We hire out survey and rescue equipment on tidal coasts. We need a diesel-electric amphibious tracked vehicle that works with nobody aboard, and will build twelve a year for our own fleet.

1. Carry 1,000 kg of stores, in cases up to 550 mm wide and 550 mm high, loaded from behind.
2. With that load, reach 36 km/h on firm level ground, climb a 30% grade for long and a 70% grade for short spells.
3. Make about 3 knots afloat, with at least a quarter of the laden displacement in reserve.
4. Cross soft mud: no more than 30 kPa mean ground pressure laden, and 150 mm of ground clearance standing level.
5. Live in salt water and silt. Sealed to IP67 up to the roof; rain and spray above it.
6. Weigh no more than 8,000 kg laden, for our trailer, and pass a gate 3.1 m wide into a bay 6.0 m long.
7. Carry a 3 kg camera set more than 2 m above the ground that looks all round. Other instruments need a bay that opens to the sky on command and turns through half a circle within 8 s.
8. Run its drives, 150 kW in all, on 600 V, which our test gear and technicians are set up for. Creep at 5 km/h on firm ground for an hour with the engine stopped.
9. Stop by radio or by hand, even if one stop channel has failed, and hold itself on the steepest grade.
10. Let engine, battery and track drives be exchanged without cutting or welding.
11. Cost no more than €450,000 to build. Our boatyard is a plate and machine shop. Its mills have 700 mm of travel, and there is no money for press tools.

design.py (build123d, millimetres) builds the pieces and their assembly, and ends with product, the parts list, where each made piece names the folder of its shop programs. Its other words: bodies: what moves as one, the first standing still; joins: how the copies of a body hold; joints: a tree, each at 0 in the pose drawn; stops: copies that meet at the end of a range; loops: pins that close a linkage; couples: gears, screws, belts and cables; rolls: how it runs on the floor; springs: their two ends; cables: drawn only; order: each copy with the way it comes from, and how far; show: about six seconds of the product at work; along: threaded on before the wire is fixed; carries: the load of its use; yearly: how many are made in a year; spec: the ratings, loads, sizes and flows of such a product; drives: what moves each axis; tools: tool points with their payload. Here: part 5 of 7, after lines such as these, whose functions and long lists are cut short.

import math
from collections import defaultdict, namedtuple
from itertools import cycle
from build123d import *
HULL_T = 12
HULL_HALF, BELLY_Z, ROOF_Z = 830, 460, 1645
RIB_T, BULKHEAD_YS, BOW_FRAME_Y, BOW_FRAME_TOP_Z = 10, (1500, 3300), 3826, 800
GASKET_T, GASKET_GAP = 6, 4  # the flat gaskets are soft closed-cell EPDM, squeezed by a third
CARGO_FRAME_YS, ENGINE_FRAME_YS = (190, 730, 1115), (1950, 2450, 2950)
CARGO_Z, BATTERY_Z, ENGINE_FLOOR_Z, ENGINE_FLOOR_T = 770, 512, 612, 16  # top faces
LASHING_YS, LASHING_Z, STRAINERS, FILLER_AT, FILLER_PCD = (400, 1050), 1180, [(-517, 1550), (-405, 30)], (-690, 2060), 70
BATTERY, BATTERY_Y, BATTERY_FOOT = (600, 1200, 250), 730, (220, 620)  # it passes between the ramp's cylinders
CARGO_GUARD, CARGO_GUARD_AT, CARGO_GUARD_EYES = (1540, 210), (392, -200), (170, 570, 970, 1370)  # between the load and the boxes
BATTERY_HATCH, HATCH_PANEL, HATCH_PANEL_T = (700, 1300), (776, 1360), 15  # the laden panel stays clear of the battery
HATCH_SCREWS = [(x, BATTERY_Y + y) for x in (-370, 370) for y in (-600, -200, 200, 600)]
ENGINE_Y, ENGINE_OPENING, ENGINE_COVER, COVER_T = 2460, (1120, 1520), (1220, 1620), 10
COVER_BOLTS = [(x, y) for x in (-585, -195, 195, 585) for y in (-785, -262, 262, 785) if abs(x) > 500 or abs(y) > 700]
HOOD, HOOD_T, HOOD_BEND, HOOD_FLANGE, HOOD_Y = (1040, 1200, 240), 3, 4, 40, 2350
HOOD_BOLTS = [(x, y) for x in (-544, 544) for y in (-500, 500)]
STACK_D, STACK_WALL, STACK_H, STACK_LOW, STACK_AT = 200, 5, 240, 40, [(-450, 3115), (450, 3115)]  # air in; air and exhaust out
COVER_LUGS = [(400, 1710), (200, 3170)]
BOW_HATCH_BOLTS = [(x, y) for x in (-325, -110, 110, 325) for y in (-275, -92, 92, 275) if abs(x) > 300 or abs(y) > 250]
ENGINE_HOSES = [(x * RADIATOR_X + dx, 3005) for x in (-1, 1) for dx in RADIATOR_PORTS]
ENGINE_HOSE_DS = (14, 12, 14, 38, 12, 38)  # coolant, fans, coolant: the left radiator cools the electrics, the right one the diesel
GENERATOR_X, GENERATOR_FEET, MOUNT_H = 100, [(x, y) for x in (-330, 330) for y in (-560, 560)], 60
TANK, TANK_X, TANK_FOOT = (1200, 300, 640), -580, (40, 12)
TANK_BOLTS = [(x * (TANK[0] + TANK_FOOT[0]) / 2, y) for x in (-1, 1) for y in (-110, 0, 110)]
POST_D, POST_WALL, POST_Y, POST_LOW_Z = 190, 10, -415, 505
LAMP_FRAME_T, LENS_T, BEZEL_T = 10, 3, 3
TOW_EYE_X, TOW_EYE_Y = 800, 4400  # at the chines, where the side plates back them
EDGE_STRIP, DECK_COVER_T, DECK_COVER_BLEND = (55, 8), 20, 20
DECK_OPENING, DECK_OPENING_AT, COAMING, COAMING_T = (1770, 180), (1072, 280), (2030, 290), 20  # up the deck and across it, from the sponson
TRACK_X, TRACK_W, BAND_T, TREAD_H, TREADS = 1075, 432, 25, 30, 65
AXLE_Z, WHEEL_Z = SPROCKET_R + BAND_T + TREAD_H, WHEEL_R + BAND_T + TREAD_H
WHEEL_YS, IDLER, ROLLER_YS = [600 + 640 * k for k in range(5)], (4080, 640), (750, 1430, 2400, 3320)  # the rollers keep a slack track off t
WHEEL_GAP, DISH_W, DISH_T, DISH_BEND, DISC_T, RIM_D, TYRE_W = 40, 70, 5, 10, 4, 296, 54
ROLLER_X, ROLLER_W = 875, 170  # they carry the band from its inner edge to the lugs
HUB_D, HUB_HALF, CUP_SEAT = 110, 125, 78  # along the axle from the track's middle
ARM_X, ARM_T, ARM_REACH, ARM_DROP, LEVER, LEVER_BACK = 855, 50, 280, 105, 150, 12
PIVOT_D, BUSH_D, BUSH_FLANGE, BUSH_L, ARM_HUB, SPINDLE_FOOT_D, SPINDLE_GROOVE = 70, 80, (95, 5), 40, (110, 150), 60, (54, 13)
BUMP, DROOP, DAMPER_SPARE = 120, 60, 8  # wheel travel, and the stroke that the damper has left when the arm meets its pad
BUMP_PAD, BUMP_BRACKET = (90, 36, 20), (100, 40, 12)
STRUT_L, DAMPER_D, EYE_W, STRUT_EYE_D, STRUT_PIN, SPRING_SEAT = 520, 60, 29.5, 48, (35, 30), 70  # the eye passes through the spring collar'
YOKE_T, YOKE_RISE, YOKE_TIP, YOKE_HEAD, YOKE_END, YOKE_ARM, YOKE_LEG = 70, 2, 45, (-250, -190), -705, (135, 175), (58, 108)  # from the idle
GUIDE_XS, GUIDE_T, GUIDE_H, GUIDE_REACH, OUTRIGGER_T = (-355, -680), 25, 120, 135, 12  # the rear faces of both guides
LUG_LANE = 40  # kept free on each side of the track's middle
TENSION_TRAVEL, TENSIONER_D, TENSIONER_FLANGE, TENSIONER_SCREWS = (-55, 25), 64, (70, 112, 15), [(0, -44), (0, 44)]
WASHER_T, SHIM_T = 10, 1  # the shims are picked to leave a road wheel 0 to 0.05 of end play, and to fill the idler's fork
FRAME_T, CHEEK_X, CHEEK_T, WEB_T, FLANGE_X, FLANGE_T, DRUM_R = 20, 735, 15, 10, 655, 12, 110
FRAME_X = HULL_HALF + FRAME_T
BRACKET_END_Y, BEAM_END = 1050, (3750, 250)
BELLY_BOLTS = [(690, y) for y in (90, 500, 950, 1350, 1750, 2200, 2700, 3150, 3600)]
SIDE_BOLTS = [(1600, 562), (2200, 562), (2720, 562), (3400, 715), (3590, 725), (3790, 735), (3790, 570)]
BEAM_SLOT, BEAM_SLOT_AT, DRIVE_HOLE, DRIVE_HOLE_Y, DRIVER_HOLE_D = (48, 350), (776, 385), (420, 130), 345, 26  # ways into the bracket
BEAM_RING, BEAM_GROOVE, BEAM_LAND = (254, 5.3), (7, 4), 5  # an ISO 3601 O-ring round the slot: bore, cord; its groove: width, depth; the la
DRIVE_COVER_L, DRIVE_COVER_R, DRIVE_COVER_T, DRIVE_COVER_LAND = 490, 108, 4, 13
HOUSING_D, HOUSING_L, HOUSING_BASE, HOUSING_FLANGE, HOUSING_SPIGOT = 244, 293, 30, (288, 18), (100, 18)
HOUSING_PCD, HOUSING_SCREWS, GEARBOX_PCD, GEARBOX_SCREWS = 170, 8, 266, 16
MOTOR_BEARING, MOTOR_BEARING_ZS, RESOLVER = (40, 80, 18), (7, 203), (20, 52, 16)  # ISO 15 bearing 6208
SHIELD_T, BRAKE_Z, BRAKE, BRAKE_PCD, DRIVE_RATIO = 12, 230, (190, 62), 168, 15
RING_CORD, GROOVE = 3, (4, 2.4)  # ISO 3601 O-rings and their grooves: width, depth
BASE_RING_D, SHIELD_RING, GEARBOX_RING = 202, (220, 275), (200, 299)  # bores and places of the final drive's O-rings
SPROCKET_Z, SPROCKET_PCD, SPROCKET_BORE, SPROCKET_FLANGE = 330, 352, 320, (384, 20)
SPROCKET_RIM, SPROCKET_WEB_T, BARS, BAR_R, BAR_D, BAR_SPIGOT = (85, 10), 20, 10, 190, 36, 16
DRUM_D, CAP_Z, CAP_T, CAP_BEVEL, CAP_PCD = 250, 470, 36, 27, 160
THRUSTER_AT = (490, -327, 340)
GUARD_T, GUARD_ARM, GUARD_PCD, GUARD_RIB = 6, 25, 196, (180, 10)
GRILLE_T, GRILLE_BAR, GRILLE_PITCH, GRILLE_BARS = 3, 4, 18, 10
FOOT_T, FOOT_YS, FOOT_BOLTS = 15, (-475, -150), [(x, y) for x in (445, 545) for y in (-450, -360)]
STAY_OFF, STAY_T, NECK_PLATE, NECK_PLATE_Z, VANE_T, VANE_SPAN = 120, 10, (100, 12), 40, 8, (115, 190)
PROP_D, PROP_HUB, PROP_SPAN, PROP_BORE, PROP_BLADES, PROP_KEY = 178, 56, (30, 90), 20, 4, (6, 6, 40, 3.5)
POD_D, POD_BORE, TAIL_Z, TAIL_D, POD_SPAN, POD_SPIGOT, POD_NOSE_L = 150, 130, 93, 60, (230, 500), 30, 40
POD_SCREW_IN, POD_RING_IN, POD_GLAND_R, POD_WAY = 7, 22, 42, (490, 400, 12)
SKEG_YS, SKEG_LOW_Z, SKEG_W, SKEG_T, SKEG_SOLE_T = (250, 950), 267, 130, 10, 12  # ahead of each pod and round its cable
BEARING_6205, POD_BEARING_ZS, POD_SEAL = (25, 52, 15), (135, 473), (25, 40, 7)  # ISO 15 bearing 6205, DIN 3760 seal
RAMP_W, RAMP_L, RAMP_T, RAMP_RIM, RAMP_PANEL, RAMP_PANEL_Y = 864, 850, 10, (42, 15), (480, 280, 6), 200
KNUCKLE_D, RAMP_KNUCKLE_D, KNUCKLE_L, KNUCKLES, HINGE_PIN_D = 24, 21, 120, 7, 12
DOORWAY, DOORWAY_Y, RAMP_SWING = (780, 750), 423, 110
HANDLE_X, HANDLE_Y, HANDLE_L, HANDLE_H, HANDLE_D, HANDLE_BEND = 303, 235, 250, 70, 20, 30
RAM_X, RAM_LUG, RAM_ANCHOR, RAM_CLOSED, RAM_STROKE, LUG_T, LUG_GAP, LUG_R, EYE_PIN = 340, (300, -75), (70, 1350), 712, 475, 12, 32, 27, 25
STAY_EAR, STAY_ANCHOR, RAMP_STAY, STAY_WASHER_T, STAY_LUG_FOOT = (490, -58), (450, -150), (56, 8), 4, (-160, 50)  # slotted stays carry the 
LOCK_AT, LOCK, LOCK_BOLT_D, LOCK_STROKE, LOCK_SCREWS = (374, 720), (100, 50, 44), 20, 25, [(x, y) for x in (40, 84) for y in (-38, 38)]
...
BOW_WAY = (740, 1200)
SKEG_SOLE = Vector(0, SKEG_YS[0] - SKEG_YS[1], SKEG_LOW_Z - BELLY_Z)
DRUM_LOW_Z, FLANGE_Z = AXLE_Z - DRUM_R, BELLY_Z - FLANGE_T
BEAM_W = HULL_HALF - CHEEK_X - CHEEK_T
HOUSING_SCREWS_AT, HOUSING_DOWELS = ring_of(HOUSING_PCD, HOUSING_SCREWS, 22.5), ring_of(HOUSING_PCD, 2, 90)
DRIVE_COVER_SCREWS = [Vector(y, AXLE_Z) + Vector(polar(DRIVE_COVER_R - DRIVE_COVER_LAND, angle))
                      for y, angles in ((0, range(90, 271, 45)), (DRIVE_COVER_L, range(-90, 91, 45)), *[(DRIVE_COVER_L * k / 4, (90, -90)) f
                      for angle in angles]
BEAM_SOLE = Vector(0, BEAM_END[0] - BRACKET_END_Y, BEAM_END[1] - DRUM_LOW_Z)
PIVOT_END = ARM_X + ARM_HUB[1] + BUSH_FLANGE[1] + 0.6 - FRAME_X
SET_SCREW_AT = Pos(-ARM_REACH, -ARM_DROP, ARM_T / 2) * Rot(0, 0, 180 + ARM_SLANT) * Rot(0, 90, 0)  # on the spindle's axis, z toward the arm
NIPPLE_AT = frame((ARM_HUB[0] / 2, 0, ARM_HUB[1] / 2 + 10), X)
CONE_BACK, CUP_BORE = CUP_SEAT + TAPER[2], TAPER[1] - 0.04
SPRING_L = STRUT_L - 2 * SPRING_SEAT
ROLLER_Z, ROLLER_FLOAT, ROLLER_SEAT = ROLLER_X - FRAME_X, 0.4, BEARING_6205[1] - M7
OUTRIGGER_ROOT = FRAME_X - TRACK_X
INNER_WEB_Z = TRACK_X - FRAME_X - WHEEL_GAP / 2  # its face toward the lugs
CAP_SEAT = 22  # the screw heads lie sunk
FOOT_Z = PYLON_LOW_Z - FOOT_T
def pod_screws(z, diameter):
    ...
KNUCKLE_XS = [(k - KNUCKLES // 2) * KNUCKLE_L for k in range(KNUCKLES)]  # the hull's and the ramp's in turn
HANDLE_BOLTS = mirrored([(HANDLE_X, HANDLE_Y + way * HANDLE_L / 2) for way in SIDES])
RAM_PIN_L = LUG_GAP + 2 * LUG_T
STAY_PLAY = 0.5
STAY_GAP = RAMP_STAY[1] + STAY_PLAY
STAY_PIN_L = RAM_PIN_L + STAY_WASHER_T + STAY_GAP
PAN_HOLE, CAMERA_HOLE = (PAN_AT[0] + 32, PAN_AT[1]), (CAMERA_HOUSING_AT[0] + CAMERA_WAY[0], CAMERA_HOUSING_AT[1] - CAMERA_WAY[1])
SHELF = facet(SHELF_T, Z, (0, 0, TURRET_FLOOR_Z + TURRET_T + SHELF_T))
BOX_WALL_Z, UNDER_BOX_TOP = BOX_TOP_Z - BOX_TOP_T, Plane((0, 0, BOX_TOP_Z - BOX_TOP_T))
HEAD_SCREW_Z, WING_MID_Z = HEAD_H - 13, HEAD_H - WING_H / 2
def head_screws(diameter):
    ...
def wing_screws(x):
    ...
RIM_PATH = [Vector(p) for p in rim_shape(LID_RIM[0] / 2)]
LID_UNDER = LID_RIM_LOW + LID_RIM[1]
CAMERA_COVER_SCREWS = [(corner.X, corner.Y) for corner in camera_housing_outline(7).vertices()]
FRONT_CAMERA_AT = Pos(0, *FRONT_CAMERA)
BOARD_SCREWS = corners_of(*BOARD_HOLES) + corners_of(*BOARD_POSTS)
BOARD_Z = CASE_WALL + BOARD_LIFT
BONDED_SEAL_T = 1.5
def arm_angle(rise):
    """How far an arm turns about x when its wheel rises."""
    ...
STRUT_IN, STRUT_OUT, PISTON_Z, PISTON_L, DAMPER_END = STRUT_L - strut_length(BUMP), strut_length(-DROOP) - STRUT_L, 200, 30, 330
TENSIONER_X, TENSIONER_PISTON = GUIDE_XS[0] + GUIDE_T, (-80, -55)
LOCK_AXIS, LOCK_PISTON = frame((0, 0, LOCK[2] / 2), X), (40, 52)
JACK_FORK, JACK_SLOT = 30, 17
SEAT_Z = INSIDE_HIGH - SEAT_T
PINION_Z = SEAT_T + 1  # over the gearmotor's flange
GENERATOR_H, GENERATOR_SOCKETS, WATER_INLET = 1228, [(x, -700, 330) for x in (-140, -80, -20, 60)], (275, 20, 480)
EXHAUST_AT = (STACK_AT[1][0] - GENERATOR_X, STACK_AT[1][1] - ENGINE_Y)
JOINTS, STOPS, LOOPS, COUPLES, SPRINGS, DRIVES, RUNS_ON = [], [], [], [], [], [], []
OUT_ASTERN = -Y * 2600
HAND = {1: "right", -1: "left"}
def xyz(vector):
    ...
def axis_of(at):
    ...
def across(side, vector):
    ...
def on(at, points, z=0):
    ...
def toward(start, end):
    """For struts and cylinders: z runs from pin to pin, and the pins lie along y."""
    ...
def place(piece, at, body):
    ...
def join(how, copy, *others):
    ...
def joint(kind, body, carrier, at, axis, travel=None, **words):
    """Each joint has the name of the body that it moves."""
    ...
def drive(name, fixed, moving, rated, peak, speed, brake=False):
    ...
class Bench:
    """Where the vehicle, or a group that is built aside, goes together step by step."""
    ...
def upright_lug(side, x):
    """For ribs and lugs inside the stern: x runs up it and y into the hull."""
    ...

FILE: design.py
def weld_hull(shop):
    belly = shop.plate("Belly plate", BELLY)
    lower_stern, lower_bow = shop.plate("Lower stern plate", LOWER_STERN, belly), shop.plate("Lower bow plate", LOWER_BOW, belly)
    cargo_frames = [shop.fit("Cargo frame", crosswise(y), Z * 400, weld=belly) for y in CARGO_FRAME_YS]
    engine_frames = [shop.fit("Engine frame", crosswise(y), Z * 400, weld=belly) for y in ENGINE_FRAME_YS]
    bow_frame = shop.fit("Bow frame", crosswise(BOW_FRAME_Y), Z * 400, weld=belly)
    for way in SIDES:
        shop.fit("Battery rail", Pos(0, BATTERY_Y + way * BATTERY_FOOT[1], BATTERY_Z), weld=belly)
    for x, y in mirrored(BELLY_BOLTS):
        shop.fit("Bolt pad", frame((x, y, INSIDE_LOW), -Z), Z * 400, weld=belly)
    shop.fit("Engine floor", Pos(0, 0, ENGINE_FLOOR_Z - ENGINE_FLOOR_T), weld=engine_frames)
    walls = [shop.fit("Cargo bulkhead", CARGO_WALL.at, Z * 1300, weld=belly), shop.fit("Bow bulkhead", crosswise(BULKHEAD_YS[1] + RIB_T), Z * 1300, weld=belly)]
    deck = shop.fit("Cargo deck", CARGO_DECK.at, Z * 1000, weld=[*cargo_frames, walls[0]])
    sides = {}
    for side in SIDES:
        shop.fit("Cargo guard", sided(side, lengthwise(*CARGO_GUARD_AT, CARGO_Z), RIB_T), Z * 400, weld=deck)
        wall = Bench(f"{HAND[side]} side")
        sides[side] = wall.plate("Side plate", SIDE, belly, lower_bow, deck, *walls, *cargo_frames, *engine_frames, bow_frame, side=side)
        for y, z in SIDE_BOLTS:
            wall.fit("Bolt pad", frame((side * INSIDE_HALF, y, z), side * X), -side * X * 400, weld=sides[side])
        for y in LASHING_YS:
            wall.fit("Lift lug", frame((side * INSIDE_HALF, y, LASHING_Z), Y, -side * Z), -side * X * 400, weld=sides[side])  # for lashing the load
        shop.take(wall, side * X * 400)
    corners = {side: shop.plate("Corner plate", CORNER, sides[side], lower_stern, deck, side=side) for side in SIDES}
    jambs = Bench("stern")
    stern, inward = jambs.plate("Stern plate", STERN, lower_stern, deck, *corners.values()), axis_of(LOCK_PLACE) * 400
    jambs.fit("Ramp stop", RAMP_AT * Pos(-RAMP_STOP[0] / 2, RAMP_STOP_Y, -KNUCKLE_D / 2), weld=stern)
    for side in SIDES:
        jambs.fit("Lock pad", sided(side, LOCK_PLACE * Pos(0, 0, -LOCK_PAD[2])), weld=stern)
        for x in STAY_LUG_XS:
            jambs.fit("Stay lug", RAMP_AT * Pos(0, STAY_ANCHOR[0], -KNUCKLE_D / 2 - HULL_T) * upright_lug(side, x), inward, weld=stern)
    shop.take(jambs, -Y * 400)
    nose = shop.plate("Nose plate", NOSE, lower_bow, *sides.values())
    glacis = shop.plate("Glacis plate", GLACIS, nose, *sides.values())

    top = Bench("roof")
    roof = top.plate("Roof plate", ROOF)
    seat = top.fit("Turret seat", Pos(0, TURRET_Y, SEAT_Z), -Z * 300, weld=roof)
    for side in SIDES:
        for x in RAM_LUG_XS:
            top.fit("Cylinder hanger", sided(side, lengthwise(x, *RAM_ANCHOR), LUG_T), -Z * 300, weld=seat)
    shop.take(top, Z * 500)
    join("weld", roof, glacis, *sides.values(), *walls)
    shoulders = [shop.plate("Shoulder facet", SHOULDER, roof, sides[side], corners[side], side=side) for side in SIDES]
    brow = shop.plate("Brow plate", BROW, roof, stern, *shoulders, move=-Y * 400)
    shop.fit("Brow trim", Location(BROW.outer), weld=brow)

    post = shop.fit("Stern post", frame((0, POST_Y, POST_LOW_Z + RIB_T), Z, -Y), -Z * 400, weld=lower_stern)
    shop.fit("Stern post cap", Pos(0, POST_Y, POST_LOW_Z), -Z * 400, weld=post)
    for x in KNUCKLE_XS[::2]:
        shop.fit("Hull knuckle", RAMP_AT * frame((x, 0, 0), X), -Y * 400, weld=stern)
    for side in SIDES:
        skeg = [shop.fit("Skeg side", lengthwise(side * THRUSTER_AT[0] + x), -Z * 400, weld=belly) for x in (-SKEG_W / 2, SKEG_W / 2 - SKEG_T)]
        shop.fit("Skeg sole", frame((side * THRUSTER_AT[0], SKEG_YS[1], BELLY_Z), X.cross(SKEG_SOLE), SKEG_SOLE), weld=skeg)
        back = shop.plate("Pylon back", PYLON_BACK, lower_stern, side=side, move=-Z * 400)
        pylon = [shop.plate(name, wall, lower_stern, back, side=side, move=-Z * 400) for name, wall in (("Pylon inner wall", PYLON_INNER), ("Pylon outer wall", PYLON_OUTER))]
        shop.plate("Pylon sole", PYLON_SOLE, back, *pylon, side=side)
        shop.fit("Tow eye", frame(LOWER_BOW.under(side * TOW_EYE_X, TOW_EYE_Y) + X * 10, -X, LOWER_BOW.outer.y_dir * -1), LOWER_BOW.outer.z_dir * 400, weld=lower_bow)
        shop.fit("Tail lamp frame", sided(side, TAIL_LENS_PLACE, LAMP_FRAME_T), -Y * 400, weld=corners[side])
        weld_sponson(shop, side, sides[side], corners[side])
    return belly, sides, stern


def weld_sponson(shop, side, wall, corner):
    out = X * 700
    floor = shop.plate("Sponson floor", SPONSON_FLOOR, wall, corner, side=side, move=out)
    ribs = [shop.plate(name, rib, wall, floor, side=side, move=out) for name, rib in zip(("Sponson rear rib", "Sponson front rib"), SPONSON_RIBS)]
    undercut = shop.plate("Sponson undercut", UNDERCUT, floor, corner, side=side, move=out)
    nose = shop.plate("Sponson nose", SPONSON_NOSE, wall, floor, side=side, move=out)
    top = shop.plate("Sponson top", SPONSON_TOP, wall, *ribs, side=side, move=out)
    front = shop.plate("Sponson front", SPONSON_FRONT, wall, top, nose, side=side, move=out)
    slope = Bench(f"{HAND[side]} sponson deck")
    deck = slope.plate("Sponson deck", DECK, wall, corner, top, undercut, side=side)
    slope.fit("Coaming", sided(side, DECK.at * Pos(0, 0, -COAMING_T), COAMING_T), -Z * 300, weld=deck)
    shop.take(slope, across(side, out))
    shop.plate(f"{HAND[side].title()} skirt", SKIRT, floor, nose, top, front, deck, *ribs, side=side)
    shop.fit("Edge strip", sided(side, ON_DECK * Pos(25, 8), EDGE_STRIP[1]), across(side, out), weld=deck)


def build_wheel(at, body, carrier, spacer=False):
    """A road wheel or idler with its bearings and inner seal; at is the track's middle, z outward."""
    wheel, ends = Bench(body, body), (at, flipped(at))
    hub = wheel.fit("Wheel hub", at)
    dishes = [wheel.fit("Wheel dish", end * Pos(0, 0, WHEEL_GAP / 2), weld=hub) for end in ends]
    for end, dish in zip(ends, dishes):
        wheel.fit("Wheel disc", end * Pos(0, 0, WHEEL_GAP / 2 + DISH_W - 2 * DISC_T), weld=[hub, dish])
    tyres = [wheel.fit("Tyre", end * Pos(0, 0, WHEEL_GAP / 2 + DISH_W - TYRE_W), overmould=dish) for end, dish in zip(ends, dishes)]
    for end in ends:
        seat = end * Pos(0, 0, CUP_SEAT)
        cup, _ = wheel.unit([("Wheel bearing cup", seat, body), ("Wheel bearing cone", seat, carrier)], axis_of(end) * 200)
        join("press", cup, hub)
        if spacer and end is at:
            wheel.fit("Idler spacer", at, axis_of(at) * -400, body=carrier)
    wheel.fit("Wheel seal", at * Pos(0, 0, -HUB_HALF), axis_of(at) * -400, press=hub)
    joint("hinge", body, carrier, at.position, -X)
    return wheel, hub, tyres


def fit_road_wheel(shop, at, body, carrier):
    wheel, hub, tyres = build_wheel(at, body, carrier)
    shop.take(wheel, axis_of(at) * 400)
    shop.fit("Wheel shim", at * Pos(0, 0, CONE_BACK - SHIM_T), body=carrier)
    shop.fit("Spindle washer", at * Pos(0, 0, CONE_BACK), body=carrier)
    shop.screw("Hex bolt M20x40", [at * Pos(0, 0, CONE_BACK + WASHER_T)], body=carrier)
    shop.fit("Wheel cap", at * Pos(0, 0, HUB_HALF), body=body, press=hub)
    return body, tyres


def bump_at(side, k):
    return Pos(side * FRAME_X, *PIVOTS[k]) * BUMP_FACE * frame((0, BUMP_PAD[0] / 2, BUMP_PAD[2]), Z, side * X)


def fit_road_arm(shop, side, k, pad):
    """The k-th station from the rear: arm, strut and wheel."""
    arm_body, strut_body, rod_body, wheel_body = [f"{HAND[side]} {name} {k + 1}" for name in ("arm", "strut", "strut rod", "wheel")]
    outward = lambda x, y, z: frame((side * x, y, z), side * X, Y)
    pivot, lever, axle = PIVOTS[k], (PIVOTS[k][0] - LEVER_BACK, PIVOTS[k][1] + LEVER), outward(TRACK_X, WHEEL_YS[k], WHEEL_Z)
    crank = Bench(arm_body, arm_body)
    arm_at, hub_at = sided(side, lengthwise(ARM_X, *pivot), ARM_T), outward(ARM_X, *pivot)
    arm = crank.fit("Road arm", arm_at)
    hub = crank.fit("Arm hub", hub_at, weld=arm)
    crank.fit("Lever pin", outward(ARM_FACE_X, *lever), weld=arm)
    for end in (hub_at * Pos(0, 0, ARM_HUB[1]), flipped(hub_at)):
        crank.fit("Pivot o ring", end * Pos(0, 0, BUSH_FLANGE[1] / 2), press=crank.fit("Arm bush", end, press=hub))
    crank.screw("Grease nipple", [hub_at * NIPPLE_AT])
    crank.fit("Spindle", axle, press=arm)
    crank.screw("Set screw", [arm_at * SET_SCREW_AT * Pos(0, 0, SPINDLE_GROOVE[0] / 2 + 20)])
    shop.take(crank, side * X * 400)
    shop.fit("Pivot washer", outward(FRAME_X + PIVOT_END, *pivot))
    shop.screw("Hex bolt M20x40", [outward(FRAME_X + PIVOT_END + WASHER_T, *pivot)])

    anchor, pin = [Vector(side * EYE_X, *p) for p in (STRUT_ANCHORS[k], lever)]
    strut, at = Bench(strut_body, strut_body), toward(anchor, pin)
    body, rod_ = strut.unit([("Damper body", at, strut_body), ("Damper rod", at, rod_body)], Y)
    spring = strut.fit("Road spring", at * Pos(0, 0, SPRING_SEAT), Y * 500, body="hull")
    strut.fit("Spring collar", at * Pos(0, 0, SPRING_SEAT), Y * 200)
    shop.take(strut, side * X * 400)
    for point, carrier in ((STRUT_ANCHORS[k], "hull"), (lever, arm_body)):
        shop.screw("Flange bolt", [outward(ARM_FACE_X + STRUT_PIN[1], *point)], body=carrier)

    joint("hinge", arm_body, "hull", (side * ARM_X, *pivot), -X, (-arm_angle(-DROOP), -arm_angle(BUMP)))
    joint("hinge", strut_body, "hull", anchor, X, (-3, 3))
    joint("slide", rod_body, strut_body, pin, Y, (-STRUT_OUT, STRUT_IN + DAMPER_SPARE))
    LOOPS.append({"between": [rod_body, arm_body], "at": xyz(pin), "axis": xyz(X)})
    STOPS.extend({"joint": arm_body, "at": -arm_angle(rise), "between": pair} for rise, pair in ((BUMP, [arm, pad]), (-DROOP, [rod_, body])))
    SPRINGS.append({"copy": spring, "from": [strut_body, xyz(spot(at, z=SPRING_SEAT))], "to": [rod_body, xyz(spot(at, z=SPRING_SEAT + SPRING_L))]})
    return lambda: fit_road_wheel(shop, axle, wheel_body, arm_body)


def idler_at(side):
    """The idler's middle: x runs forward along the yoke, z outward."""
    return frame((side * TRACK_X, *IDLER), side * X, Vector(0, *polar(1, YOKE_RISE)))


def along_yoke(side, x):
    """A place on the yoke's middle line: z runs forward, x outward."""
    at = idler_at(side)
    return frame(spot(at, x), Plane(at).x_dir, side * X)


def weld_outrigger(shop, side, plate):
    at, out = idler_at(side), side * X * 400
    guides = [shop.fit("Idler guide", along_yoke(side, x), out, weld=plate) for x in GUIDE_XS]
    for piece, way, reach in (("Outrigger plate", -side, GUIDE_REACH), ("Outrigger top", side, -LUG_LANE)):
        corner = at * Pos(GUIDE_XS[1] + GUIDE_T, way * GUIDE_H / 2, (reach + OUTRIGGER_ROOT) / 2) * Rot(90 * way, 0, 0)
        shop.fit(piece, corner, out, weld=[plate, *guides])


def fit_idler(shop, side):
    body, at, seat = f"{HAND[side]} tensioner", idler_at(side), along_yoke(side, TENSIONER_X)
    fore, ends = axis_of(seat), (at, flipped(at))
    barrel, ram = shop.unit([("Tensioner barrel", seat, "hull"), ("Tensioner ram", seat, body)], fore * 500)
    shop.screw("Hex bolt M10x30", on(seat, TENSIONER_SCREWS, TENSIONER_FLANGE[2]), fore * 200)
    shop.fit("Idler yoke", at * Rot(90, 0, 0), fore * 700, body=body)
    shop.screw("Hex bolt M16x80", [along_yoke(side, YOKE_HEAD[1])], fore * 400, body=body)
    wheel, hub, tyres = build_wheel(at, f"{HAND[side]} idler", body, spacer=True)
    wheel.fit("Wheel seal", flipped(at * Pos(0, 0, HUB_HALF)), side * X * 400, press=hub)
    for end in ends:
        wheel.fit("Idler sleeve", end, body=body)
    shop.take(wheel, fore * 400)
    for end in ends:
        shop.fit("Idler shim", end * Pos(0, 0, YOKE_ARM[0] - SHIM_T), fore * 400, body=body)
    shop.fit("Idler axle", at, body=body)
    shop.fit("Spindle washer", ends[1] * Pos(0, 0, YOKE_ARM[1]), body=body)
    shop.screw("Hex bolt M20x40", [ends[1] * Pos(0, 0, YOKE_ARM[1] + WASHER_T)], body=body)
    joint("slide", body, "hull", at.position, fore, TENSION_TRAVEL, holds_by=[barrel, ram])  # forward, it takes up the stretch of a track that is drawn new
    STOPS.extend({"joint": body, "at": end, "between": [ram, barrel]} for end in TENSION_TRAVEL)
    return wheel.body, tyres


def fit_roller(shop, at, body):
    wheel = Bench(body, body)
    roller = wheel.fit("Return roller", at)
    for z, way in ((0, -200), (ROLLER_W - BEARING_6205[2], 200)):
        outer, _ = wheel.unit([("Bearing 6205 outer ring", at * Pos(0, 0, z), body), ("Bearing 6205 inner ring", at * Pos(0, 0, z), "hull")], axis_of(at) * way)
        join("press", outer, roller)
    shop.take(wheel, axis_of(at) * 400)
    shop.fit("Pin washer", at * Pos(0, 0, ROLLER_W + ROLLER_FLOAT))
    shop.screw("Hex bolt M10x20", [at * Pos(0, 0, ROLLER_W + ROLLER_FLOAT + 4)])
    joint("hinge", body, "hull", at.position, -X)
    return body, [roller]


def fit_final_drive(shop, side):
    """Motor, brake, planetary hub and sprocket are built and tested as one unit, which is screwed on from inside the bracket."""
    wheel_body, rotor_body = f"{HAND[side]} sprocket", f"{HAND[side]} track motor"
    at, out = frame((side * FRAME_X, 0, AXLE_Z), side * X, Y), side * X * 600
    up = lambda z: at * Pos(0, 0, z)
    case = Bench(f"{HAND[side]} final drive")
    housing = case.fit("Motor housing", at)
    case.fit("Resolver stator", up(-RESOLVER[2]), -out, glue=housing)  # with retaining compound, as are the motors' stators
    case.fit("Base o ring", up(GROOVE[1] / 2), -out)
    for dowel_at in on(at, HOUSING_DOWELS, -FRAME_T):
        case.fit("Drive dowel", dowel_at, -out, glue=housing)
    stator = case.fit("Track motor stator", at, out, glue=housing)

    core = Bench(rotor_body, rotor_body)
    shaft = core.fit("Motor shaft", at)
    rotor = core.fit("Track motor rotor", at, press=shaft)
    rear, _ = [core.bearing("Motor bearing", up(z), shaft, way) for z, way in zip(MOTOR_BEARING_ZS, (-out, out))]
    join("press", rear, housing)
    core.fit("Resolver rotor", up(-RESOLVER[2]), -out, glue=shaft)
    case.take(core, out)
    end = Bench(f"{HAND[side]} motor shield")
    end.fit("Shield o ring", up(SHIELD_RING[1]), -out, press=end.fit("Motor shield", at))
    case.take(end, out)
    case.unit([("Brake body", up(BRAKE_Z), "hull"), ("Brake disc", up(BRAKE_Z), rotor_body)], out)
    case.screw("Cap screw M8x70", on(at, ring_of(BRAKE_PCD, 4, 45), BRAKE_Z + BRAKE[1] - 10), out)

    turned = lambda z: at * Rot(0, 0, side * BAR_PHASE) * Pos(0, 0, z)
    cage = Bench(f"{HAND[side]} sprocket cage", wheel_body)
    outer = cage.fit("Sprocket outer web", turned(SPROCKET_Z - SPROCKET_WEB_T))
    bars = [cage.fit("Sprocket bar", bar, -out, weld=outer) for bar in on(turned(INNER_WEB_Z), ring_of(2 * BAR_R, BARS))]
    cage.fit("Sprocket rim", turned(SPROCKET_Z - SPROCKET_RIM[0]), weld=outer)
    inner = cage.fit("Sprocket inner web", turned(INNER_WEB_Z - SPROCKET_WEB_T), -out, weld=bars)
    rim = cage.fit("Sprocket rim", turned(INNER_WEB_Z - SPROCKET_RIM[0]), -out, weld=inner)
    gear = Bench(wheel_body, wheel_body)
    spindle, hub, sun = gear.unit([("Gearbox spindle", at, "hull"), ("Gearbox hub", turned(0), wheel_body), ("Gearbox sun", at, rotor_body)], out)
    gear.fit("Gearbox o ring", up(GEARBOX_RING[1]), -out, body="hull", press=spindle)
    gear.take(cage, -out)
    gear.screw("Hex bolt M16x40", on(turned(SPROCKET_Z + SPROCKET_FLANGE[1]), ring_of(SPROCKET_PCD, BARS, 180 / BARS)), out)
    gear.fit("Drum cap", turned(CAP_Z))
    gear.screw("Cap screw M10x40", on(turned(CAP_Z + CAP_SEAT), ring_of(CAP_PCD, 4, 45)))
    case.take(gear, out)
    case.screw("Cap screw M12x50", map(flipped, on(at, ring_of(GEARBOX_PCD, GEARBOX_SCREWS, 22.5), HOUSING_L - HOUSING_FLANGE[1])), -out)
    shop.take(case, out)
    shop.screw("Cap screw M16x45", map(flipped, on(at, HOUSING_SCREWS_AT, -FRAME_T)), -out)
    shop.fit("Drive cover", sided(side, lengthwise(CHEEK_X - DRIVE_COVER_T), DRIVE_COVER_T), -out)
    shop.screw("Button screw M8x16", [frame((side * (CHEEK_X - DRIVE_COVER_T), p.X, p.Y), -side * X) for p in DRIVE_COVER_SCREWS])

    joint("hinge", wheel_body, "hull", at.position, -X)
    joint("hinge", rotor_body, "hull", at.position, -X)
    COUPLES.append({"follows": rotor_body, "drive": wheel_body, "ratio": -DRIVE_RATIO, "between": [sun, hub], "unit": True})
    drive(wheel_body, stator, rotor, 2500, 7200, 2460, brake=True)
    return rim


def fit_running_gear(shop, side, belly, wall):
    """A welded track frame with all that runs on it, lifted under the hull as one unit. The track is led round it last, and pinned."""
    unit, out, middle = Bench(f"{HAND[side]} running gear"), side * X * 400, side * (HULL_HALF - BEAM_W / 2)
    outward = lambda x, y, z: frame((side * x, y, z), side * X, Y)
    plate = unit.fit("Frame side plate", sided(side, lengthwise(HULL_HALF), FRAME_T))
    pins = [unit.fit("Pivot pin", outward(FRAME_X, *pivot), weld=plate) for pivot in PIVOTS]
    wrap = unit.fit("Bracket wrap", lengthwise(middle, 0, AXLE_Z), -out, weld=plate)
    back = unit.fit("Bracket back", frame((middle, 0, AXLE_Z + DRUM_R - WEB_T), Y, Z), -out, weld=[plate, wrap])
    sole = unit.fit("Beam sole", frame((middle, BRACKET_END_Y + 0.5, DRUM_LOW_Z), X.cross(BEAM_SOLE), BEAM_SOLE), -out, weld=plate)
    end = unit.fit("Beam end", frame((middle, *BEAM_END), Y, Z), -out, weld=plate)
    cheek = unit.fit("Bracket cheek", sided(side, lengthwise(CHEEK_X), CHEEK_T), -out, weld=[wrap, back, pins[0]])
    web = unit.fit("Beam web", sided(side, lengthwise(CHEEK_X + CHEEK_T - WEB_T), WEB_T), -out, weld=[cheek, sole, *pins[1:]])
    flange = unit.fit("Beam flange", sided(side, Pos(0, 0, FLANGE_Z), FLANGE_T), -out, weld=[plate, cheek, web, end])
    grooved = unit.fit(f"{HAND[side].title()} seal flange", Pos(0, 0, FLANGE_Z), -out, weld=[plate, cheek, back, flange])
    for anchor in STRUT_ANCHORS:
        unit.fit("Strut boss", outward(FRAME_X, *anchor), weld=plate)
    for roller in ROLLERS:
        unit.fit("Roller pin", outward(FRAME_X, *roller), weld=plate)
    weld_outrigger(unit, side, plate)
    bumps = [bump_at(side, k) for k in range(len(PIVOTS))]
    brackets = [unit.fit("Bump bracket", bump, out, weld=plate) for bump in bumps]

    pads = [unit.fit("Bump pad", bump * Pos(BUMP_BRACKET[1] - BUMP_PAD[1] / 2, 0), out, glue=bracket) for bump, bracket in zip(bumps, brackets)]
    rim = fit_final_drive(unit, side)
    wheels = [mount() for mount in [fit_road_arm(unit, side, k, pad) for k, pad in enumerate(pads)]] + [fit_idler(unit, side)]
    wheels += [fit_roller(unit, outward(FRAME_X + ROLLER_Z, *roller), f"{HAND[side]} roller {k + 1}") for k, roller in enumerate(ROLLERS)]
    unit.fit("Beam o ring", Pos(side * BEAM_SLOT_AT[0], BEAM_SLOT_AT[1], BELLY_Z - BEAM_GROOVE[1] / 2))

    shop.take(unit, -Z * 1200)
    for x, y, cable in BELLY_WAYS:
        shop.screw(f"Cable gland M{GLAND[cable]}", [Pos(side * x, y, INSIDE_LOW)], Z * 100, -side * X * x, Z * 500, OUT_ASTERN)
    for steel, hull in ((flange, belly), (grooved, belly), (plate, wall)):
        join("glue", steel, hull)  # a bed of sealant keeps steel off aluminium; the bolts carry the load
    shop.screw("Hex bolt M20x60", [frame((side * x, y, FLANGE_Z), -Z) for x, y in BELLY_BOLTS])
    shop.screw("Hex bolt M20x70", [outward(FRAME_X, *p) for p in SIDE_BOLTS], side * X * 600)
    track = place("Track", lengthwise(side * TRACK_X), "hull")
    shop.steps.append({"put": [track], "in_place": "wound"})
    # The sprocket sets the vehicle's travel, and the track turns all that runs on it
    RUNS_ON.append([f"{HAND[side]} sprocket", rim])
    COUPLES.extend({"follows": body, "drive": f"{HAND[side]} sprocket", "between": [treads[::side][-1], rim], "belt": track} for body, treads in wheels)  # of twin tyres, the left one


def thruster_at(side):
    return frame(across(side, Vector(THRUSTER_AT)), Y, Z)


def fit_thruster(shop, side):
    body, at, fore = f"{HAND[side]} propeller", thruster_at(side), Y * 600
    up, (x, y, z) = lambda height: at * Pos(0, 0, height), at.position
    unit = Bench(f"{HAND[side]} thruster")
    tail = unit.fit("Pod tail", at)
    vanes = [unit.fit("Duct vane", at * Rot(0, 0, angle) * crosswise(VANE_T / 2), -fore, weld=tail) for angle in range(0, 360, 90)]
    duct = unit.fit("Duct", at, -fore, weld=vanes)
    legs = [unit.fit("Thruster stay", lengthwise(x + offset), Z * 300, weld=duct) for offset in (STAY_OFF, -STAY_OFF - STAY_T)]
    legs.append(unit.fit("Thruster neck", crosswise(y + NECK_PLATE_Z + NECK_PLATE[1], x, z), Z * 300, weld=duct))
    unit.fit("Thruster foot", sided(side, Pos(0, 0, FOOT_Z), FOOT_T), Z * 300, weld=legs)
    for k in (2, 1):
        unit.fit("Pod seal", flipped(up(TAIL_Z + 1 + k * POD_SEAL[2])), -fore, press=tail)
    unit.fit("Pod o ring", up(POD_SPAN[0] + POD_RING_IN), press=tail)  # O-rings are stretched into their grooves

    core = Bench(body, body)
    shaft = core.fit("Propeller shaft", at)
    rotor = core.fit("Thruster motor rotor", at, press=shaft)
    rear, _ = [core.bearing("Bearing 6205", up(height), shaft, way) for height, way in zip(POD_BEARING_ZS, (-fore, fore))]
    join("press", rear, tail)
    unit.take(core, fore)
    case, front = Bench(f"{HAND[side]} pod tube"), Bench(f"{HAND[side]} pod nose")
    stator = case.fit("Thruster motor stator", at, glue=case.fit("Pod tube", at))
    nose = front.fit("Pod nose", at)
    front.fit("Pod o ring", up(POD_SPAN[1] - POD_RING_IN), -fore, press=nose)
    front.screw(f"Cable gland M{GLAND[POD_WAY[2]]}", [at * Pos(POD_GLAND_R, 0, POD_SPAN[1] + POD_NOSE_L)])
    unit.take(case, fore)
    unit.take(front, fore)
    unit.screw("Button screw M6x20", [at * screw for height in (POD_SPAN[0] + POD_SCREW_IN, POD_SPAN[1] - POD_SCREW_IN) for screw in pod_screws(height, POD_D)])
    unit.fit("Propeller key", at * Pos(PROP_BORE / 2 - PROP_KEY[3], 0, sum(PROP_SPAN) / 2), Z * 20, -fore, body=body)
    unit.fit("Propeller", at, -fore, body=body)
    unit.fit("Propeller washer", flipped(up(PROP_SPAN[0])), body=body)
    unit.screw("Lock nut M16", [flipped(up(PROP_SPAN[0] - 3))], body=body)
    unit.fit("Duct grille", flipped(at))
    guard = Bench(f"{HAND[side]} duct guard")
    cross = guard.fit("Duct guard", flipped(up(-GRILLE_T)))
    guard.fit("Guard rib", flipped(up(-GRILLE_T - GUARD_T)), weld=cross)
    unit.take(guard, -fore)
    unit.screw("Button screw M5x20", on(flipped(at), ring_of(GUARD_PCD, 4), GRILLE_T + GUARD_T))
    shop.take(unit, -Z * 600)
    shop.screw("Hex bolt M12x30", [frame((side * px, py, FOOT_Z), -Z) for px, py in FOOT_BOLTS])
    joint("hinge", body, "hull", at.position, Y)
    drive(body, stator, rotor, 65, 110, 19800)

def fit_engine_room(shop, belly):
    out = lambda at: (Vector(0, ENGINE_Y, at.position.Z) - at.position, Z * 1200)
    shop.screw(f"Cable gland M{GLAND[8]}", [crosswise(BULKHEAD_YS[1], *BOW_WAY)], -Y * 400, -X * BOW_WAY[0], Z * 1200)
    shop.fit("Bilge strainer", Pos(*STRAINERS[0], INSIDE_LOW), Vector(0, 100, 20), X * 1100, Z * 400, Vector(-600, 800, 0), Z * 1200, glue=belly)
    shop.fit("Cable transit", Location(CARGO_WALL.outer), Y * 40, Z * 200, Y * 900, Z * 1200, glue="Cargo bulkhead-1")
    for piece, unit, at in ENGINE_UNITS:
        shop.box(piece, unit, at, Z * 20, *out(at))
    shop.fit("Fuel tank", TANK_AT, Z * 20, *out(TANK_AT))
    shop.screw("Hex bolt M12x30", on(TANK_AT, TANK_BOLTS, TANK_FOOT[1]), Z * 750, *out(TANK_AT))
    shop.screw("Engine mount", on(GENERATOR_AT, GENERATOR_FEET, -MOUNT_H), Z * 1200)
    generator = shop.fit("Generator set", GENERATOR_AT, Z * 1200)
    shop.screw("Lock nut M16", on(GENERATOR_AT, GENERATOR_FEET, 12), Z * 1200)
    shop.fit("Deck filler", Pos(*FILLER_AT, ROOF_Z))
    shop.screw("Button screw M5x12", on(Pos(*FILLER_AT, ROOF_Z), ring_of(FILLER_PCD, 3), 4))
    shop.fit("Engine spacer", Pos(0, ENGINE_Y, ROOF_Z))
    shop.fit("Engine gasket", Pos(0, ENGINE_Y, ROOF_Z), glue="Roof plate-1")
    lid = Bench("engine cover")
    cover = lid.fit("Engine cover", Pos(0, ENGINE_Y, COVER_Z - COVER_T))
    intake, _ = [lid.fit("Stack", Pos(x, y, STACK_Z), weld=cover) for x, y in STACK_AT]
    for x, y in mirrored(COVER_LUGS):
        lid.fit("Lift lug", crosswise(y, x, COVER_Z), Z * 400, weld=cover)
    for (x, y), hose in zip(ENGINE_HOSES, ENGINE_HOSE_DS):
        lid.screw(f"Cable gland M{GLAND[hose]}", [frame((x, y, COVER_Z - COVER_T), -Z)])
    lid.fit("Stack cowl", Pos(*STACK_AT[0], STACK_Z + STACK_H), clamp=intake)
    lid.fit("Blower", Pos(*STACK_AT[0], STACK_Z), -Z * 400, clamp=intake)
    for radiator in RADIATORS:
        lid.box(*radiator)
    hood = Pos(0, HOOD_Y, COVER_Z)
    lid.fit("Radiator hood", hood)
    lid.screw("Cap screw M8x12", on(hood, HOOD_BOLTS, HOOD_T))
    shop.take(lid, Z * 600)
    shop.screw("Hex bolt M10x25", on(Pos(0, ENGINE_Y, COVER_Z), COVER_BOLTS))
    shop.fit("Tail pipe", GENERATOR_AT * Pos(*EXHAUST_AT, GENERATOR_H), clamp=generator)
    shop.fit("Bow spacer", BOW_HATCH_AT)
    shop.fit("Bow gasket", BOW_HATCH_AT, glue="Glacis plate-1")
    shop.fit("Bow hatch", BOW_HATCH_AT * Pos(0, 0, GASKET_GAP))
    shop.screw("Hex bolt M10x25", on(BOW_HATCH_AT, BOW_HATCH_BOLTS, GASKET_GAP + COVER_T))


def fit_cargo_bay(shop, belly):
    """All of it goes in by the stern door."""
    door = lambda at, z=1100: (Vector(-at.position.X, 0, z - at.position.Z), OUT_ASTERN)
    battery = Pos(0, BATTERY_Y, BATTERY_Z)
    shop.fit("Bilge strainer", Pos(*STRAINERS[1], INSIDE_LOW), Z * 60, -X * STRAINERS[1][0], Y * 100, Z * 500, OUT_ASTERN, glue=belly)
    for side in SIDES:  # each has an insert for three leads
        at = frame((side * INSIDE_HALF, *SIDE_WAY), -side * X)
        shop.screw(f"Cable gland M{GLAND[20]}", [at], -side * X * 100, Z * CARGO_GUARD[1], *door(at, SIDE_WAY[1]))
    shop.fit("Battery", battery, *door(battery, 860))
    shop.screw("Hex bolt M12x30", on(battery, corners_of(2 * BATTERY_FOOT[0], 2 * BATTERY_FOOT[1]), 10), *door(battery, 860))
    shop.fit("Cargo panel", Pos(0, BATTERY_Y, CARGO_Z), Z * 150, OUT_ASTERN)
    shop.screw("Button screw M8x25", on(Pos(0, 0, CARGO_Z), HATCH_SCREWS, HATCH_PANEL_T), Z * 300, OUT_ASTERN)
    case, at = Bench("control box"), CONTROL_CASE_AT
    case.fit("Control case", at)
    case.fit("Control board", at * Pos(0, 0, BOARD_Z))
    case.screw("Cap screw M3x6", on(at, BOARD_SCREWS, BOARD_Z + BOARD[2]))
    case.fit("Control cover", at * Pos(0, 0, CONTROL_CASE.height))
    case.screw("Button screw M5x16", on(at, corners_of(*CASE_SCREWS), CONTROL_CASE.height + CASE_LID_T))
    shop.take(case, -Y * 40, *door(at))
    shop.screw("Cap screw M8x16", on(at, feet_of(CONTROL_CASE), UNIT_FOOT_T), -Y * 110, *door(at))
    for piece, unit, at in WALL_UNITS:
        shop.box(piece, unit, at, *door(at))
    for piece, unit, at in DECK_UNITS:
        shop.box(piece, unit, at, Z * 100, -Y * 100, *door(at, CARGO_Z))


def fit_ramp_lock(shop, side):
    """Its spring shoots the bolt through the ramp's rib, oil draws it back. Its switches report ramp shut and bolt home."""
    body, at, out = f"{HAND[side]} ramp lock", sided(side, LOCK_PLACE), axis_of(RAMP_AT)
    way_in = (out * -80, -side * X * LOCK_AT[0], out * 600)
    case, bolt = shop.unit([("Ramp lock body", at, "hull"), ("Ramp lock bolt", at * LOCK_AXIS, body)], *way_in)
    shop.screw("Cap screw M8x16", on(at, LOCK_SCREWS, UNIT_FOOT_T), *way_in)
    joint("slide", body, "hull", (at * LOCK_AXIS).position, side * X, (0, LOCK_STROKE))
    STOPS.extend({"joint": body, "at": end, "between": [bolt, case]} for end in (0, LOCK_STROKE))
    drive(body, case, bolt, 2000, 2600, 50)
    return bolt


def fit_ramp(shop, stern):
    out, gate = axis_of(RAMP_AT) * 400, Bench("ramp", "ramp")
    face, inside = RAMP_AT * Pos(0, 0, RAMP_IN + RAMP_T), RAMP_AT * Pos(0, 0, RAMP_IN)
    bolts = {fit_ramp_lock(shop, side): xyz(side * X * LOCK_STROKE) for side in SIDES}
    shop.fit("Ramp gasket", RAMP_AT * Pos(0, DOORWAY_Y, -KNUCKLE_D / 2), glue=stern)
    plate = gate.fit("Ramp plate", inside)
    gate.fit("Ramp rim", face, weld=plate)
    gate.fit("Ramp panel", face * Pos(0, RAMP_PANEL_Y), weld=plate)
    for x in KNUCKLE_XS[1::2]:
        gate.fit("Ramp knuckle", RAMP_AT * frame((x, 0, 0), X), -Z * 200, weld=plate)
    for y in TREAD_STRIP_YS:
        gate.fit("Ramp tread", flipped(inside * Pos(0, y)), weld=plate)
    for side in SIDES:
        for x in RAM_LUG_XS:
            gate.fit("Ramp rib", inside * upright_lug(side, x), -out, weld=plate)
    for side in SIDES:
        gate.fit("Handle", face * Pos(side * HANDLE_X, HANDLE_Y))
    gate.screw("Bonded seal", map(flipped, on(inside, HANDLE_BOLTS)))
    gate.screw("Cap screw M10x25", map(flipped, on(inside, HANDLE_BOLTS, -BONDED_SEAL_T)))

    def hand_hole(point, side):
        """The way out through the turret's seat."""
        return Y * (TURRET_Y + HAND_HOLE[1] - point.Y), X * (side * HAND_HOLE[0] - point.X), Z * 800

    def pin(bench, piece, length, head, way, side):
        """A headed pin with its washer and bolt; way runs from the head to the bolt."""
        at = frame(head, way)
        way_in = lambda shift: hand_hole(head + way * shift, side) if bench is shop else ()
        copy = bench.fit(piece, at, way * -170, *way_in(length / 2 - 170))
        bench.fit("Pin washer", at * Pos(0, 0, length), way * 30, *way_in(length + 30))
        bench.screw("Hex bolt M10x20", [at * Pos(0, 0, length + 4)], way * 30, *way_in(length + 30))
        return copy

    stays = {}
    for side in SIDES:
        barrel_body, rod_body, stay_body = [f"{HAND[side]} ramp {name}" for name in ("cylinder", "rod", "stay")]
        (anchor, lug), (jamb, ear), outboard = ram_pins(side), stay_pins(side), side * X
        at, extended = toward(anchor, lug), (lug - anchor).length - RAM_CLOSED
        cylinder = gate.unit([("Ramp cylinder barrel", at, barrel_body), ("Ramp cylinder rod", at * Pos(0, 0, extended), rod_body)], anchor - lug)
        pin(gate, "Cylinder pin", RAM_PIN_L, lug - outboard * (RAM_PIN_L / 2), outboard, side)
        joint("hinge", barrel_body, "hull", anchor, X, (-10, 20))
        joint("slide", rod_body, barrel_body, lug, (lug - anchor).normalized(), (-extended, RAM_STROKE - extended))
        LOOPS.append({"between": [rod_body, "ramp"], "at": xyz(lug), "axis": xyz(X)})
        gate.fit("Stay washer", frame(ear - outboard * STAY_WASHER_T, outboard))
        stays[side] = gate.fit("Ramp stay", frame(ear + outboard * (STAY_PLAY / 2), outboard, jamb - ear), body=stay_body)
        pin(gate, "Stay pin", STAY_PIN_L, ear + outboard * STAY_GAP, -outboard, side)
        joint("hinge", stay_body, "ramp", ear, X, (-80, 40))
        LOOPS.append({"between": [stay_body, "hull"], "type": "slot", "at": xyz(jamb), "axis": xyz(X), "along": xyz((jamb - ear).normalized())})
    shop.take(gate, -Y * 1200, aside=bolts)
    shop.fit("Hinge pin", RAMP_AT * frame((0, 0, 0), X), X * 1000)
    shop.screw("Dome nut", [RAMP_AT * frame((side * KNUCKLES * KNUCKLE_L / 2, 0, 0), side * X) for side in SIDES])
    for side in SIDES:
        (anchor, _), (jamb, _), outboard = ram_pins(side), stay_pins(side), side * X
        pin(shop, "Cylinder pin", RAM_PIN_L, anchor - outboard * (RAM_PIN_L / 2), outboard, side)
        for k in range(2):
            point = jamb + outboard * (STAY_GAP + k * STAY_WASHER_T)
            shop.fit("Stay washer", frame(point, outboard), *hand_hole(point, side))
        STOPS.append({"joint": "ramp", "at": RAMP_SWING, "between": [stays[side], pin(shop, "Stay pin", STAY_PIN_L, jamb, outboard, side)]})
    STOPS.append({"joint": "ramp", "at": 0, "between": [plate, "Ramp stop-1"]})
    joint("hinge", "ramp", "hull", RAMP_AT.position, X, (0, RAMP_SWING), after=UNLOCKED)
    drive("ramp", *cylinder, 1400, 4200, 11, brake=True)  # both cylinders pull, with these torques when open and shut, and their valves hold; one is named


def weld_turret(shop):
    base = shop.fit("Turret base", Pos(0, TURRET_Y, RING_TOP_Z))
    neck = shop.fit("Turret neck", Pos(0, TURRET_Y, NECK_SPAN[0]), weld=base)
    floor = shop.plate("Turret floor", TURRET_FLOOR, neck)
    shop.fit("Turret shelf", SHELF.at, weld=floor)
    shop.fit("Actuator post", lengthwise(CRANK_X - CRANK_T / 2, *JACK_PINS[0].to_tuple()[1:]), Z * 400, weld=floor)
    tail, chin = shop.plate("Turret tail", TURRET_TAIL, floor, move=-Z * 400), shop.plate("Turret chin", TURRET_CHIN, floor)
    back, brow = shop.plate("Turret back", TURRET_BACK, tail), shop.plate("Turret brow", TURRET_BROW, chin)
    box_back = shop.plate("Box back", BOX_BACK, tail)
    shop.plate("Box step", BOX_STEP, box_back, back)
    walls = [back, box_back, brow]
    for side in SIDES:
        bilge = shop.plate("Turret bilge", TURRET_BILGE, floor, tail, chin, side=side)
        flank = shop.plate("Turret side", TURRET_SIDE, bilge, side=side)
        corner = ("Turret corner", TURRET_CORNER, back) if side > 0 else ("Left turret corner", TURRET_CORNER.twin, box_back)
        shop.plate(*corner, tail, bilge, flank)
        walls += [flank, shop.plate("Turret cheek", TURRET_CHEEK, brow, chin, bilge, flank, side=side)]
    roof = shop.fit("Turret roof", TURRET_ROOF.at, TURRET_BACK.outer.y_dir * 400, weld=walls)
    box = [shop.fit("Box side", lengthwise(x), Y * 400, weld=[roof, box_back]) for x in (BOX_XS[0], BOX_XS[1] - TURRET_T)]
    box += [box_back, shop.fit("Box front", crosswise(BOX_FRONT_Y + TURRET_T), Z * 400, weld=[roof, *box])]
    shop.fit("Box top", Pos(0, 0, BOX_WALL_Z), weld=box)
    for side in SIDES:
        shop.fit("Roof lug", sided(side, lengthwise(LID_LUG_X - 20, *LID_HINGE), 20), Z * 400, weld=roof)
    (x0, y0), (x1, y1) = LIFT_LUGS
    for at in (crosswise(y0, x0, TURRET_ROOF_Z), lengthwise(x1, y1, TURRET_ROOF_Z), *[crosswise(y, x, TURRET_ROOF_Z) for x, y in mirrored([FRONT_LIFT_LUG])]):
        shop.fit("Lift lug", at, Z * 400, weld=roof)
    shop.fit("Camera housing", CAMERA_HOUSING_PLACE, Z * 400, weld=roof)
    shop.fit("Camera block", FRONT_CAMERA_AT, TURRET_BROW.outer.z_dir * 400, weld=brow)
    return roof


def fit_sensor_head(shop):
    body = "sensor head"
    pair = shop.unit([("Pan actuator case", PAN_PLACE, "turret"), ("Pan actuator output", HEAD_AT * Pos(0, 0, -PAN_OUT_Z), body)], Z * 300)
    shop.screw("Cap screw M6x16", on(PAN_PLACE, ring_of(PAN_PCD, 4), PAN_FLANGE[1]))
    head = Bench(body, body)
    can = head.fit("Sensor body", HEAD_AT)
    for side in SIDES:
        head.fit("Sensor wing", HEAD_AT * frame((0, 0, WING_MID_Z), side * Z, side * X), Plane(HEAD_AT).x_dir * side * 300)
    head.screw("Cap screw M6x16", [HEAD_AT * at for at in wing_screws(HEAD_FLATS[0] / 2 + WING_T)])
    head.screw("Camera", [HEAD_AT * frame((0, HEAD_FLATS[1] / 2, z), Y) for z in HEAD_CAMERA_ZS])
    shop.take(head, Z * 300)
    shop.screw("Cap screw M6x70", on(HEAD_AT, ring_of(PAN_OUT_PCD, 4, 45), HEAD_FLOOR), Z * 300, body=body)
    shop.fit("Sensor cap", HEAD_AT, body=body)
    shop.screw("Cap screw M5x45", [HEAD_AT * at for at in head_screws(HEAD_D)], body=body)
    joint("hinge", body, "turret", PAN_PLACE.position, Z, (-180, 180))
    drive(body, *pair, 20, 54, 60)
    return can


def fit_lid(shop, roof):
    shop.fit("Lid gasket", Pos(0, LID_HINGE[0], TURRET_ROOF_Z), glue=roof)
    hatch, under = Bench("lid", "lid"), axis_of(LID_AT) * -300
    plate, bars = hatch.fit("Lid plate", LID_AT * Pos(0, 0, LID_UNDER)), []
    for name, start, end in zip(("front", "side", "corner", "end", "corner", "side"), RIM_PATH, RIM_PATH[1:] + RIM_PATH[:1]):
        at = LID_AT * frame(start + Z * (LID_UNDER - LID_RIM[1] / 2), Z, end - start)
        if len(bars) == 5:  # the same bar as the other side's, turned over
            at = LID_AT * frame(end + Z * (LID_UNDER - LID_RIM[1] / 2), -Z, start - end)
        bars.append(hatch.fit(f"Lid {name} bar", at, under, weld=[plate, *bars[-1:]]))
    join("weld", bars[0], bars[-1])
    for side in SIDES:
        hatch.fit("Lid lug", LID_AT * sided(side, lengthwise(LID_LUG_X + LID_LUG_PLAY), LUG_T), under, weld=bars[0])
    hatch.fit("Lid crank", LID_AT * lengthwise(CRANK_X - CRANK_T / 2), under, weld=[plate, bars[0]])

    foot, pin = JACK_PINS
    at, extended = toward(foot, pin), (pin - foot).length - JACK_CLOSED
    pair = shop.unit([("Lid actuator housing", at, "lid actuator"), ("Lid actuator rod", at * Pos(0, 0, extended), "lid actuator rod")], Z * 90, -Y * 200, Z * 500)
    shop.take(hatch, Z * 20, Vector(0, -25, 20), -Y * 60, Z * 600)
    shop.screw("Lid screw", [frame((side * LID_LUG_X, *LID_HINGE), side * X) for side in SIDES])
    for point, body in ((foot, "lid actuator"), (pin, "lid actuator rod")):
        for piece, way in (("Hex bolt M10x45", -X), ("Lock nut M10", X)):
            shop.screw(piece, [frame(point + way * (JACK_FORK / 2), way)], way * 55, Vector(0, foot.Y - 50 - point.Y, 0), Z * 300, X * 1200, body=body)
    joint("hinge", "lid", "turret", LID_AT.position, -X, (-LID_OPEN, LID_SWING - LID_OPEN))
    joint("hinge", "lid actuator", "turret", foot, X, (-10, 20))
    joint("slide", "lid actuator rod", "lid actuator", pin, (pin - foot).normalized(), (-extended, JACK_STROKE - extended))
    LOOPS.append({"between": ["lid actuator rod", "lid"], "at": xyz(pin), "axis": xyz(X)})
    drive("lid", *pair, 160, 360, 10, brake=True)  # the torques when open and shut; its screw locks itself


def fit_slewing_drive(shop):
    """The ring is bedded in epoxy chocking, which gives it a flat seat on the welded roof and under the turret's base."""
    ring_at, body, way_in = Pos(0, TURRET_Y, ROOF_Z), "slew pinion", (-Z * 400, OUT_ASTERN)
    _, wheel = shop.unit([("Slewing ring outer", ring_at, "hull"), ("Slewing ring inner", ring_at, "turret")], Z * 300)
    for at in on(ring_at, ring_of(RING_PCD, 2), RING_DOWEL_IN - RING_DOWEL[1]):
        shop.fit("Ring dowel", at, *way_in, glue="Roof plate-1")
    shop.screw("Hex bolt M12x60", map(flipped, on(SLIP_AT, ring_of(RING_PCD, RING_BOLTS, 15))), *way_in)
    motor, at = Bench("slew drive", body), SLEW_AT * Rot(0, 0, 90)
    pair = motor.unit([("Slew gearmotor case", SLEW_AT, "hull"), ("Slew gearmotor shaft", at, body)], Z)
    motor.fit("Pinion key", at * Pos(PINION_BORE / 2 - PINION_KEY[3], 0, PINION_Z + PINION_W / 2), Y * 100)
    pinion = motor.fit("Slew pinion", at * Pos(0, 0, PINION_Z))
    motor.fit("Pinion washer", at * Pos(0, 0, PINION_Z + PINION_W))
    motor.screw("Hex bolt M10x25", [at * Pos(0, 0, PINION_Z + PINION_W + 4)])
    shop.take(motor, *way_in)
    shop.screw("Cap screw M10x30", map(flipped, on(SLEW_AT, ring_of(SLEW_PCD, 4, 45), -14)), *way_in)
    shop.unit([("Slip ring stator", SLIP_AT, "hull"), ("Slip ring rotor", SLIP_AT, "turret")], *way_in)
    shop.screw("Cap screw M6x20", map(flipped, on(SLIP_AT, ring_of(SLIP_PCD, 4, 45), -6)), *way_in)
    joint("hinge", "turret", "hull", ring_at.position, Z)
    joint("hinge", body, "hull", at.position, Z)
    COUPLES.append({"follows": body, "drive": "turret", "ratio": RING_TEETH / PINION_TEETH, "between": [pinion, wheel]})
    drive("turret", *pair, 1500, 2400, 30, brake=True)


def fit_turret(shop):
    top = Bench("turret", "turret")
    roof = weld_turret(top)
    for piece, unit, at in TURRET_UNITS[::-1]:
        top.box(piece, unit, at, Vector(-at.position.X, 0, 20), Z * 600)
    top.fit("Aerial base", AERIAL_BASE_PLACE)
    for at in on(AERIAL_BASE_PLACE, AERIAL_BASE_SCREWS, AERIAL_BASE[2]):
        top.fit("Aerial clamp", at)
    top.screw("Cap screw M12x70", on(AERIAL_BASE_PLACE, AERIAL_BASE_SCREWS, AERIAL_BASE[2] + AERIAL_CLAMP_SEAT[1]))
    top.screw("Lock nut M12", map(flipped, on(AERIAL_BASE_PLACE, AERIAL_BASE_SCREWS, -TURRET_T)), -Z * 50, Vector(-AERIAL_BASE_AT[0], 250, 0), Z * 500)
    for piece, at in zip(("Long aerial", "Satellite aerial", "Short aerial"), on(AERIAL_BASE_PLACE, TURRET_AERIALS, AERIAL_STEP_Z)):
        top.fit(piece, at)
    for piece, at in zip(("Rear camera", "Infrared lamp"), on(CAMERA_HOUSING_PLACE, (HOUSED_CAMERA, HOUSED_LAMP), CAMERA_HOUSING_L)):
        top.fit(piece, at)
    top.screw(f"Cable gland M{GLAND[14]}", [Pos(*CAMERA_HOLE, TURRET_ROOF_Z)], Z * 40, Y * 200)
    top.fit("Camera cover", CAMERA_HOUSING_PLACE * Pos(0, 0, -CAMERA_COVER_T), Y * 200)
    top.screw("Button screw M5x16", map(flipped, on(CAMERA_HOUSING_PLACE, CAMERA_COVER_SCREWS, -CAMERA_COVER_T)))
    top.fit("Camera", frame(FRONT_CAMERA_AT.position, Y))
    can = fit_sensor_head(top)
    shop.take(top, Z * 400)
    shop.body = "turret"
    for x, y in ring_of(RING_INNER_PCD, 2):
        shop.fit("Ring dowel", Pos(x, TURRET_Y + y, RING_TOP_Z - RING_DOWEL_IN), Z * 130, Vector(-x, 100 - y, 0), Z * 500, glue="Turret base-1")
    for x, y in ring_of(RING_INNER_PCD, RING_BOLTS, 15):
        shop.screw("Hex bolt M12x45", [Pos(x, TURRET_Y + y, RING_TOP_Z + SEAT_T)], Z * 130, Vector(-x, 100 - y, 0), Z * 500)
    fit_lid(shop, roof)
    shop.body = "hull"
    return can
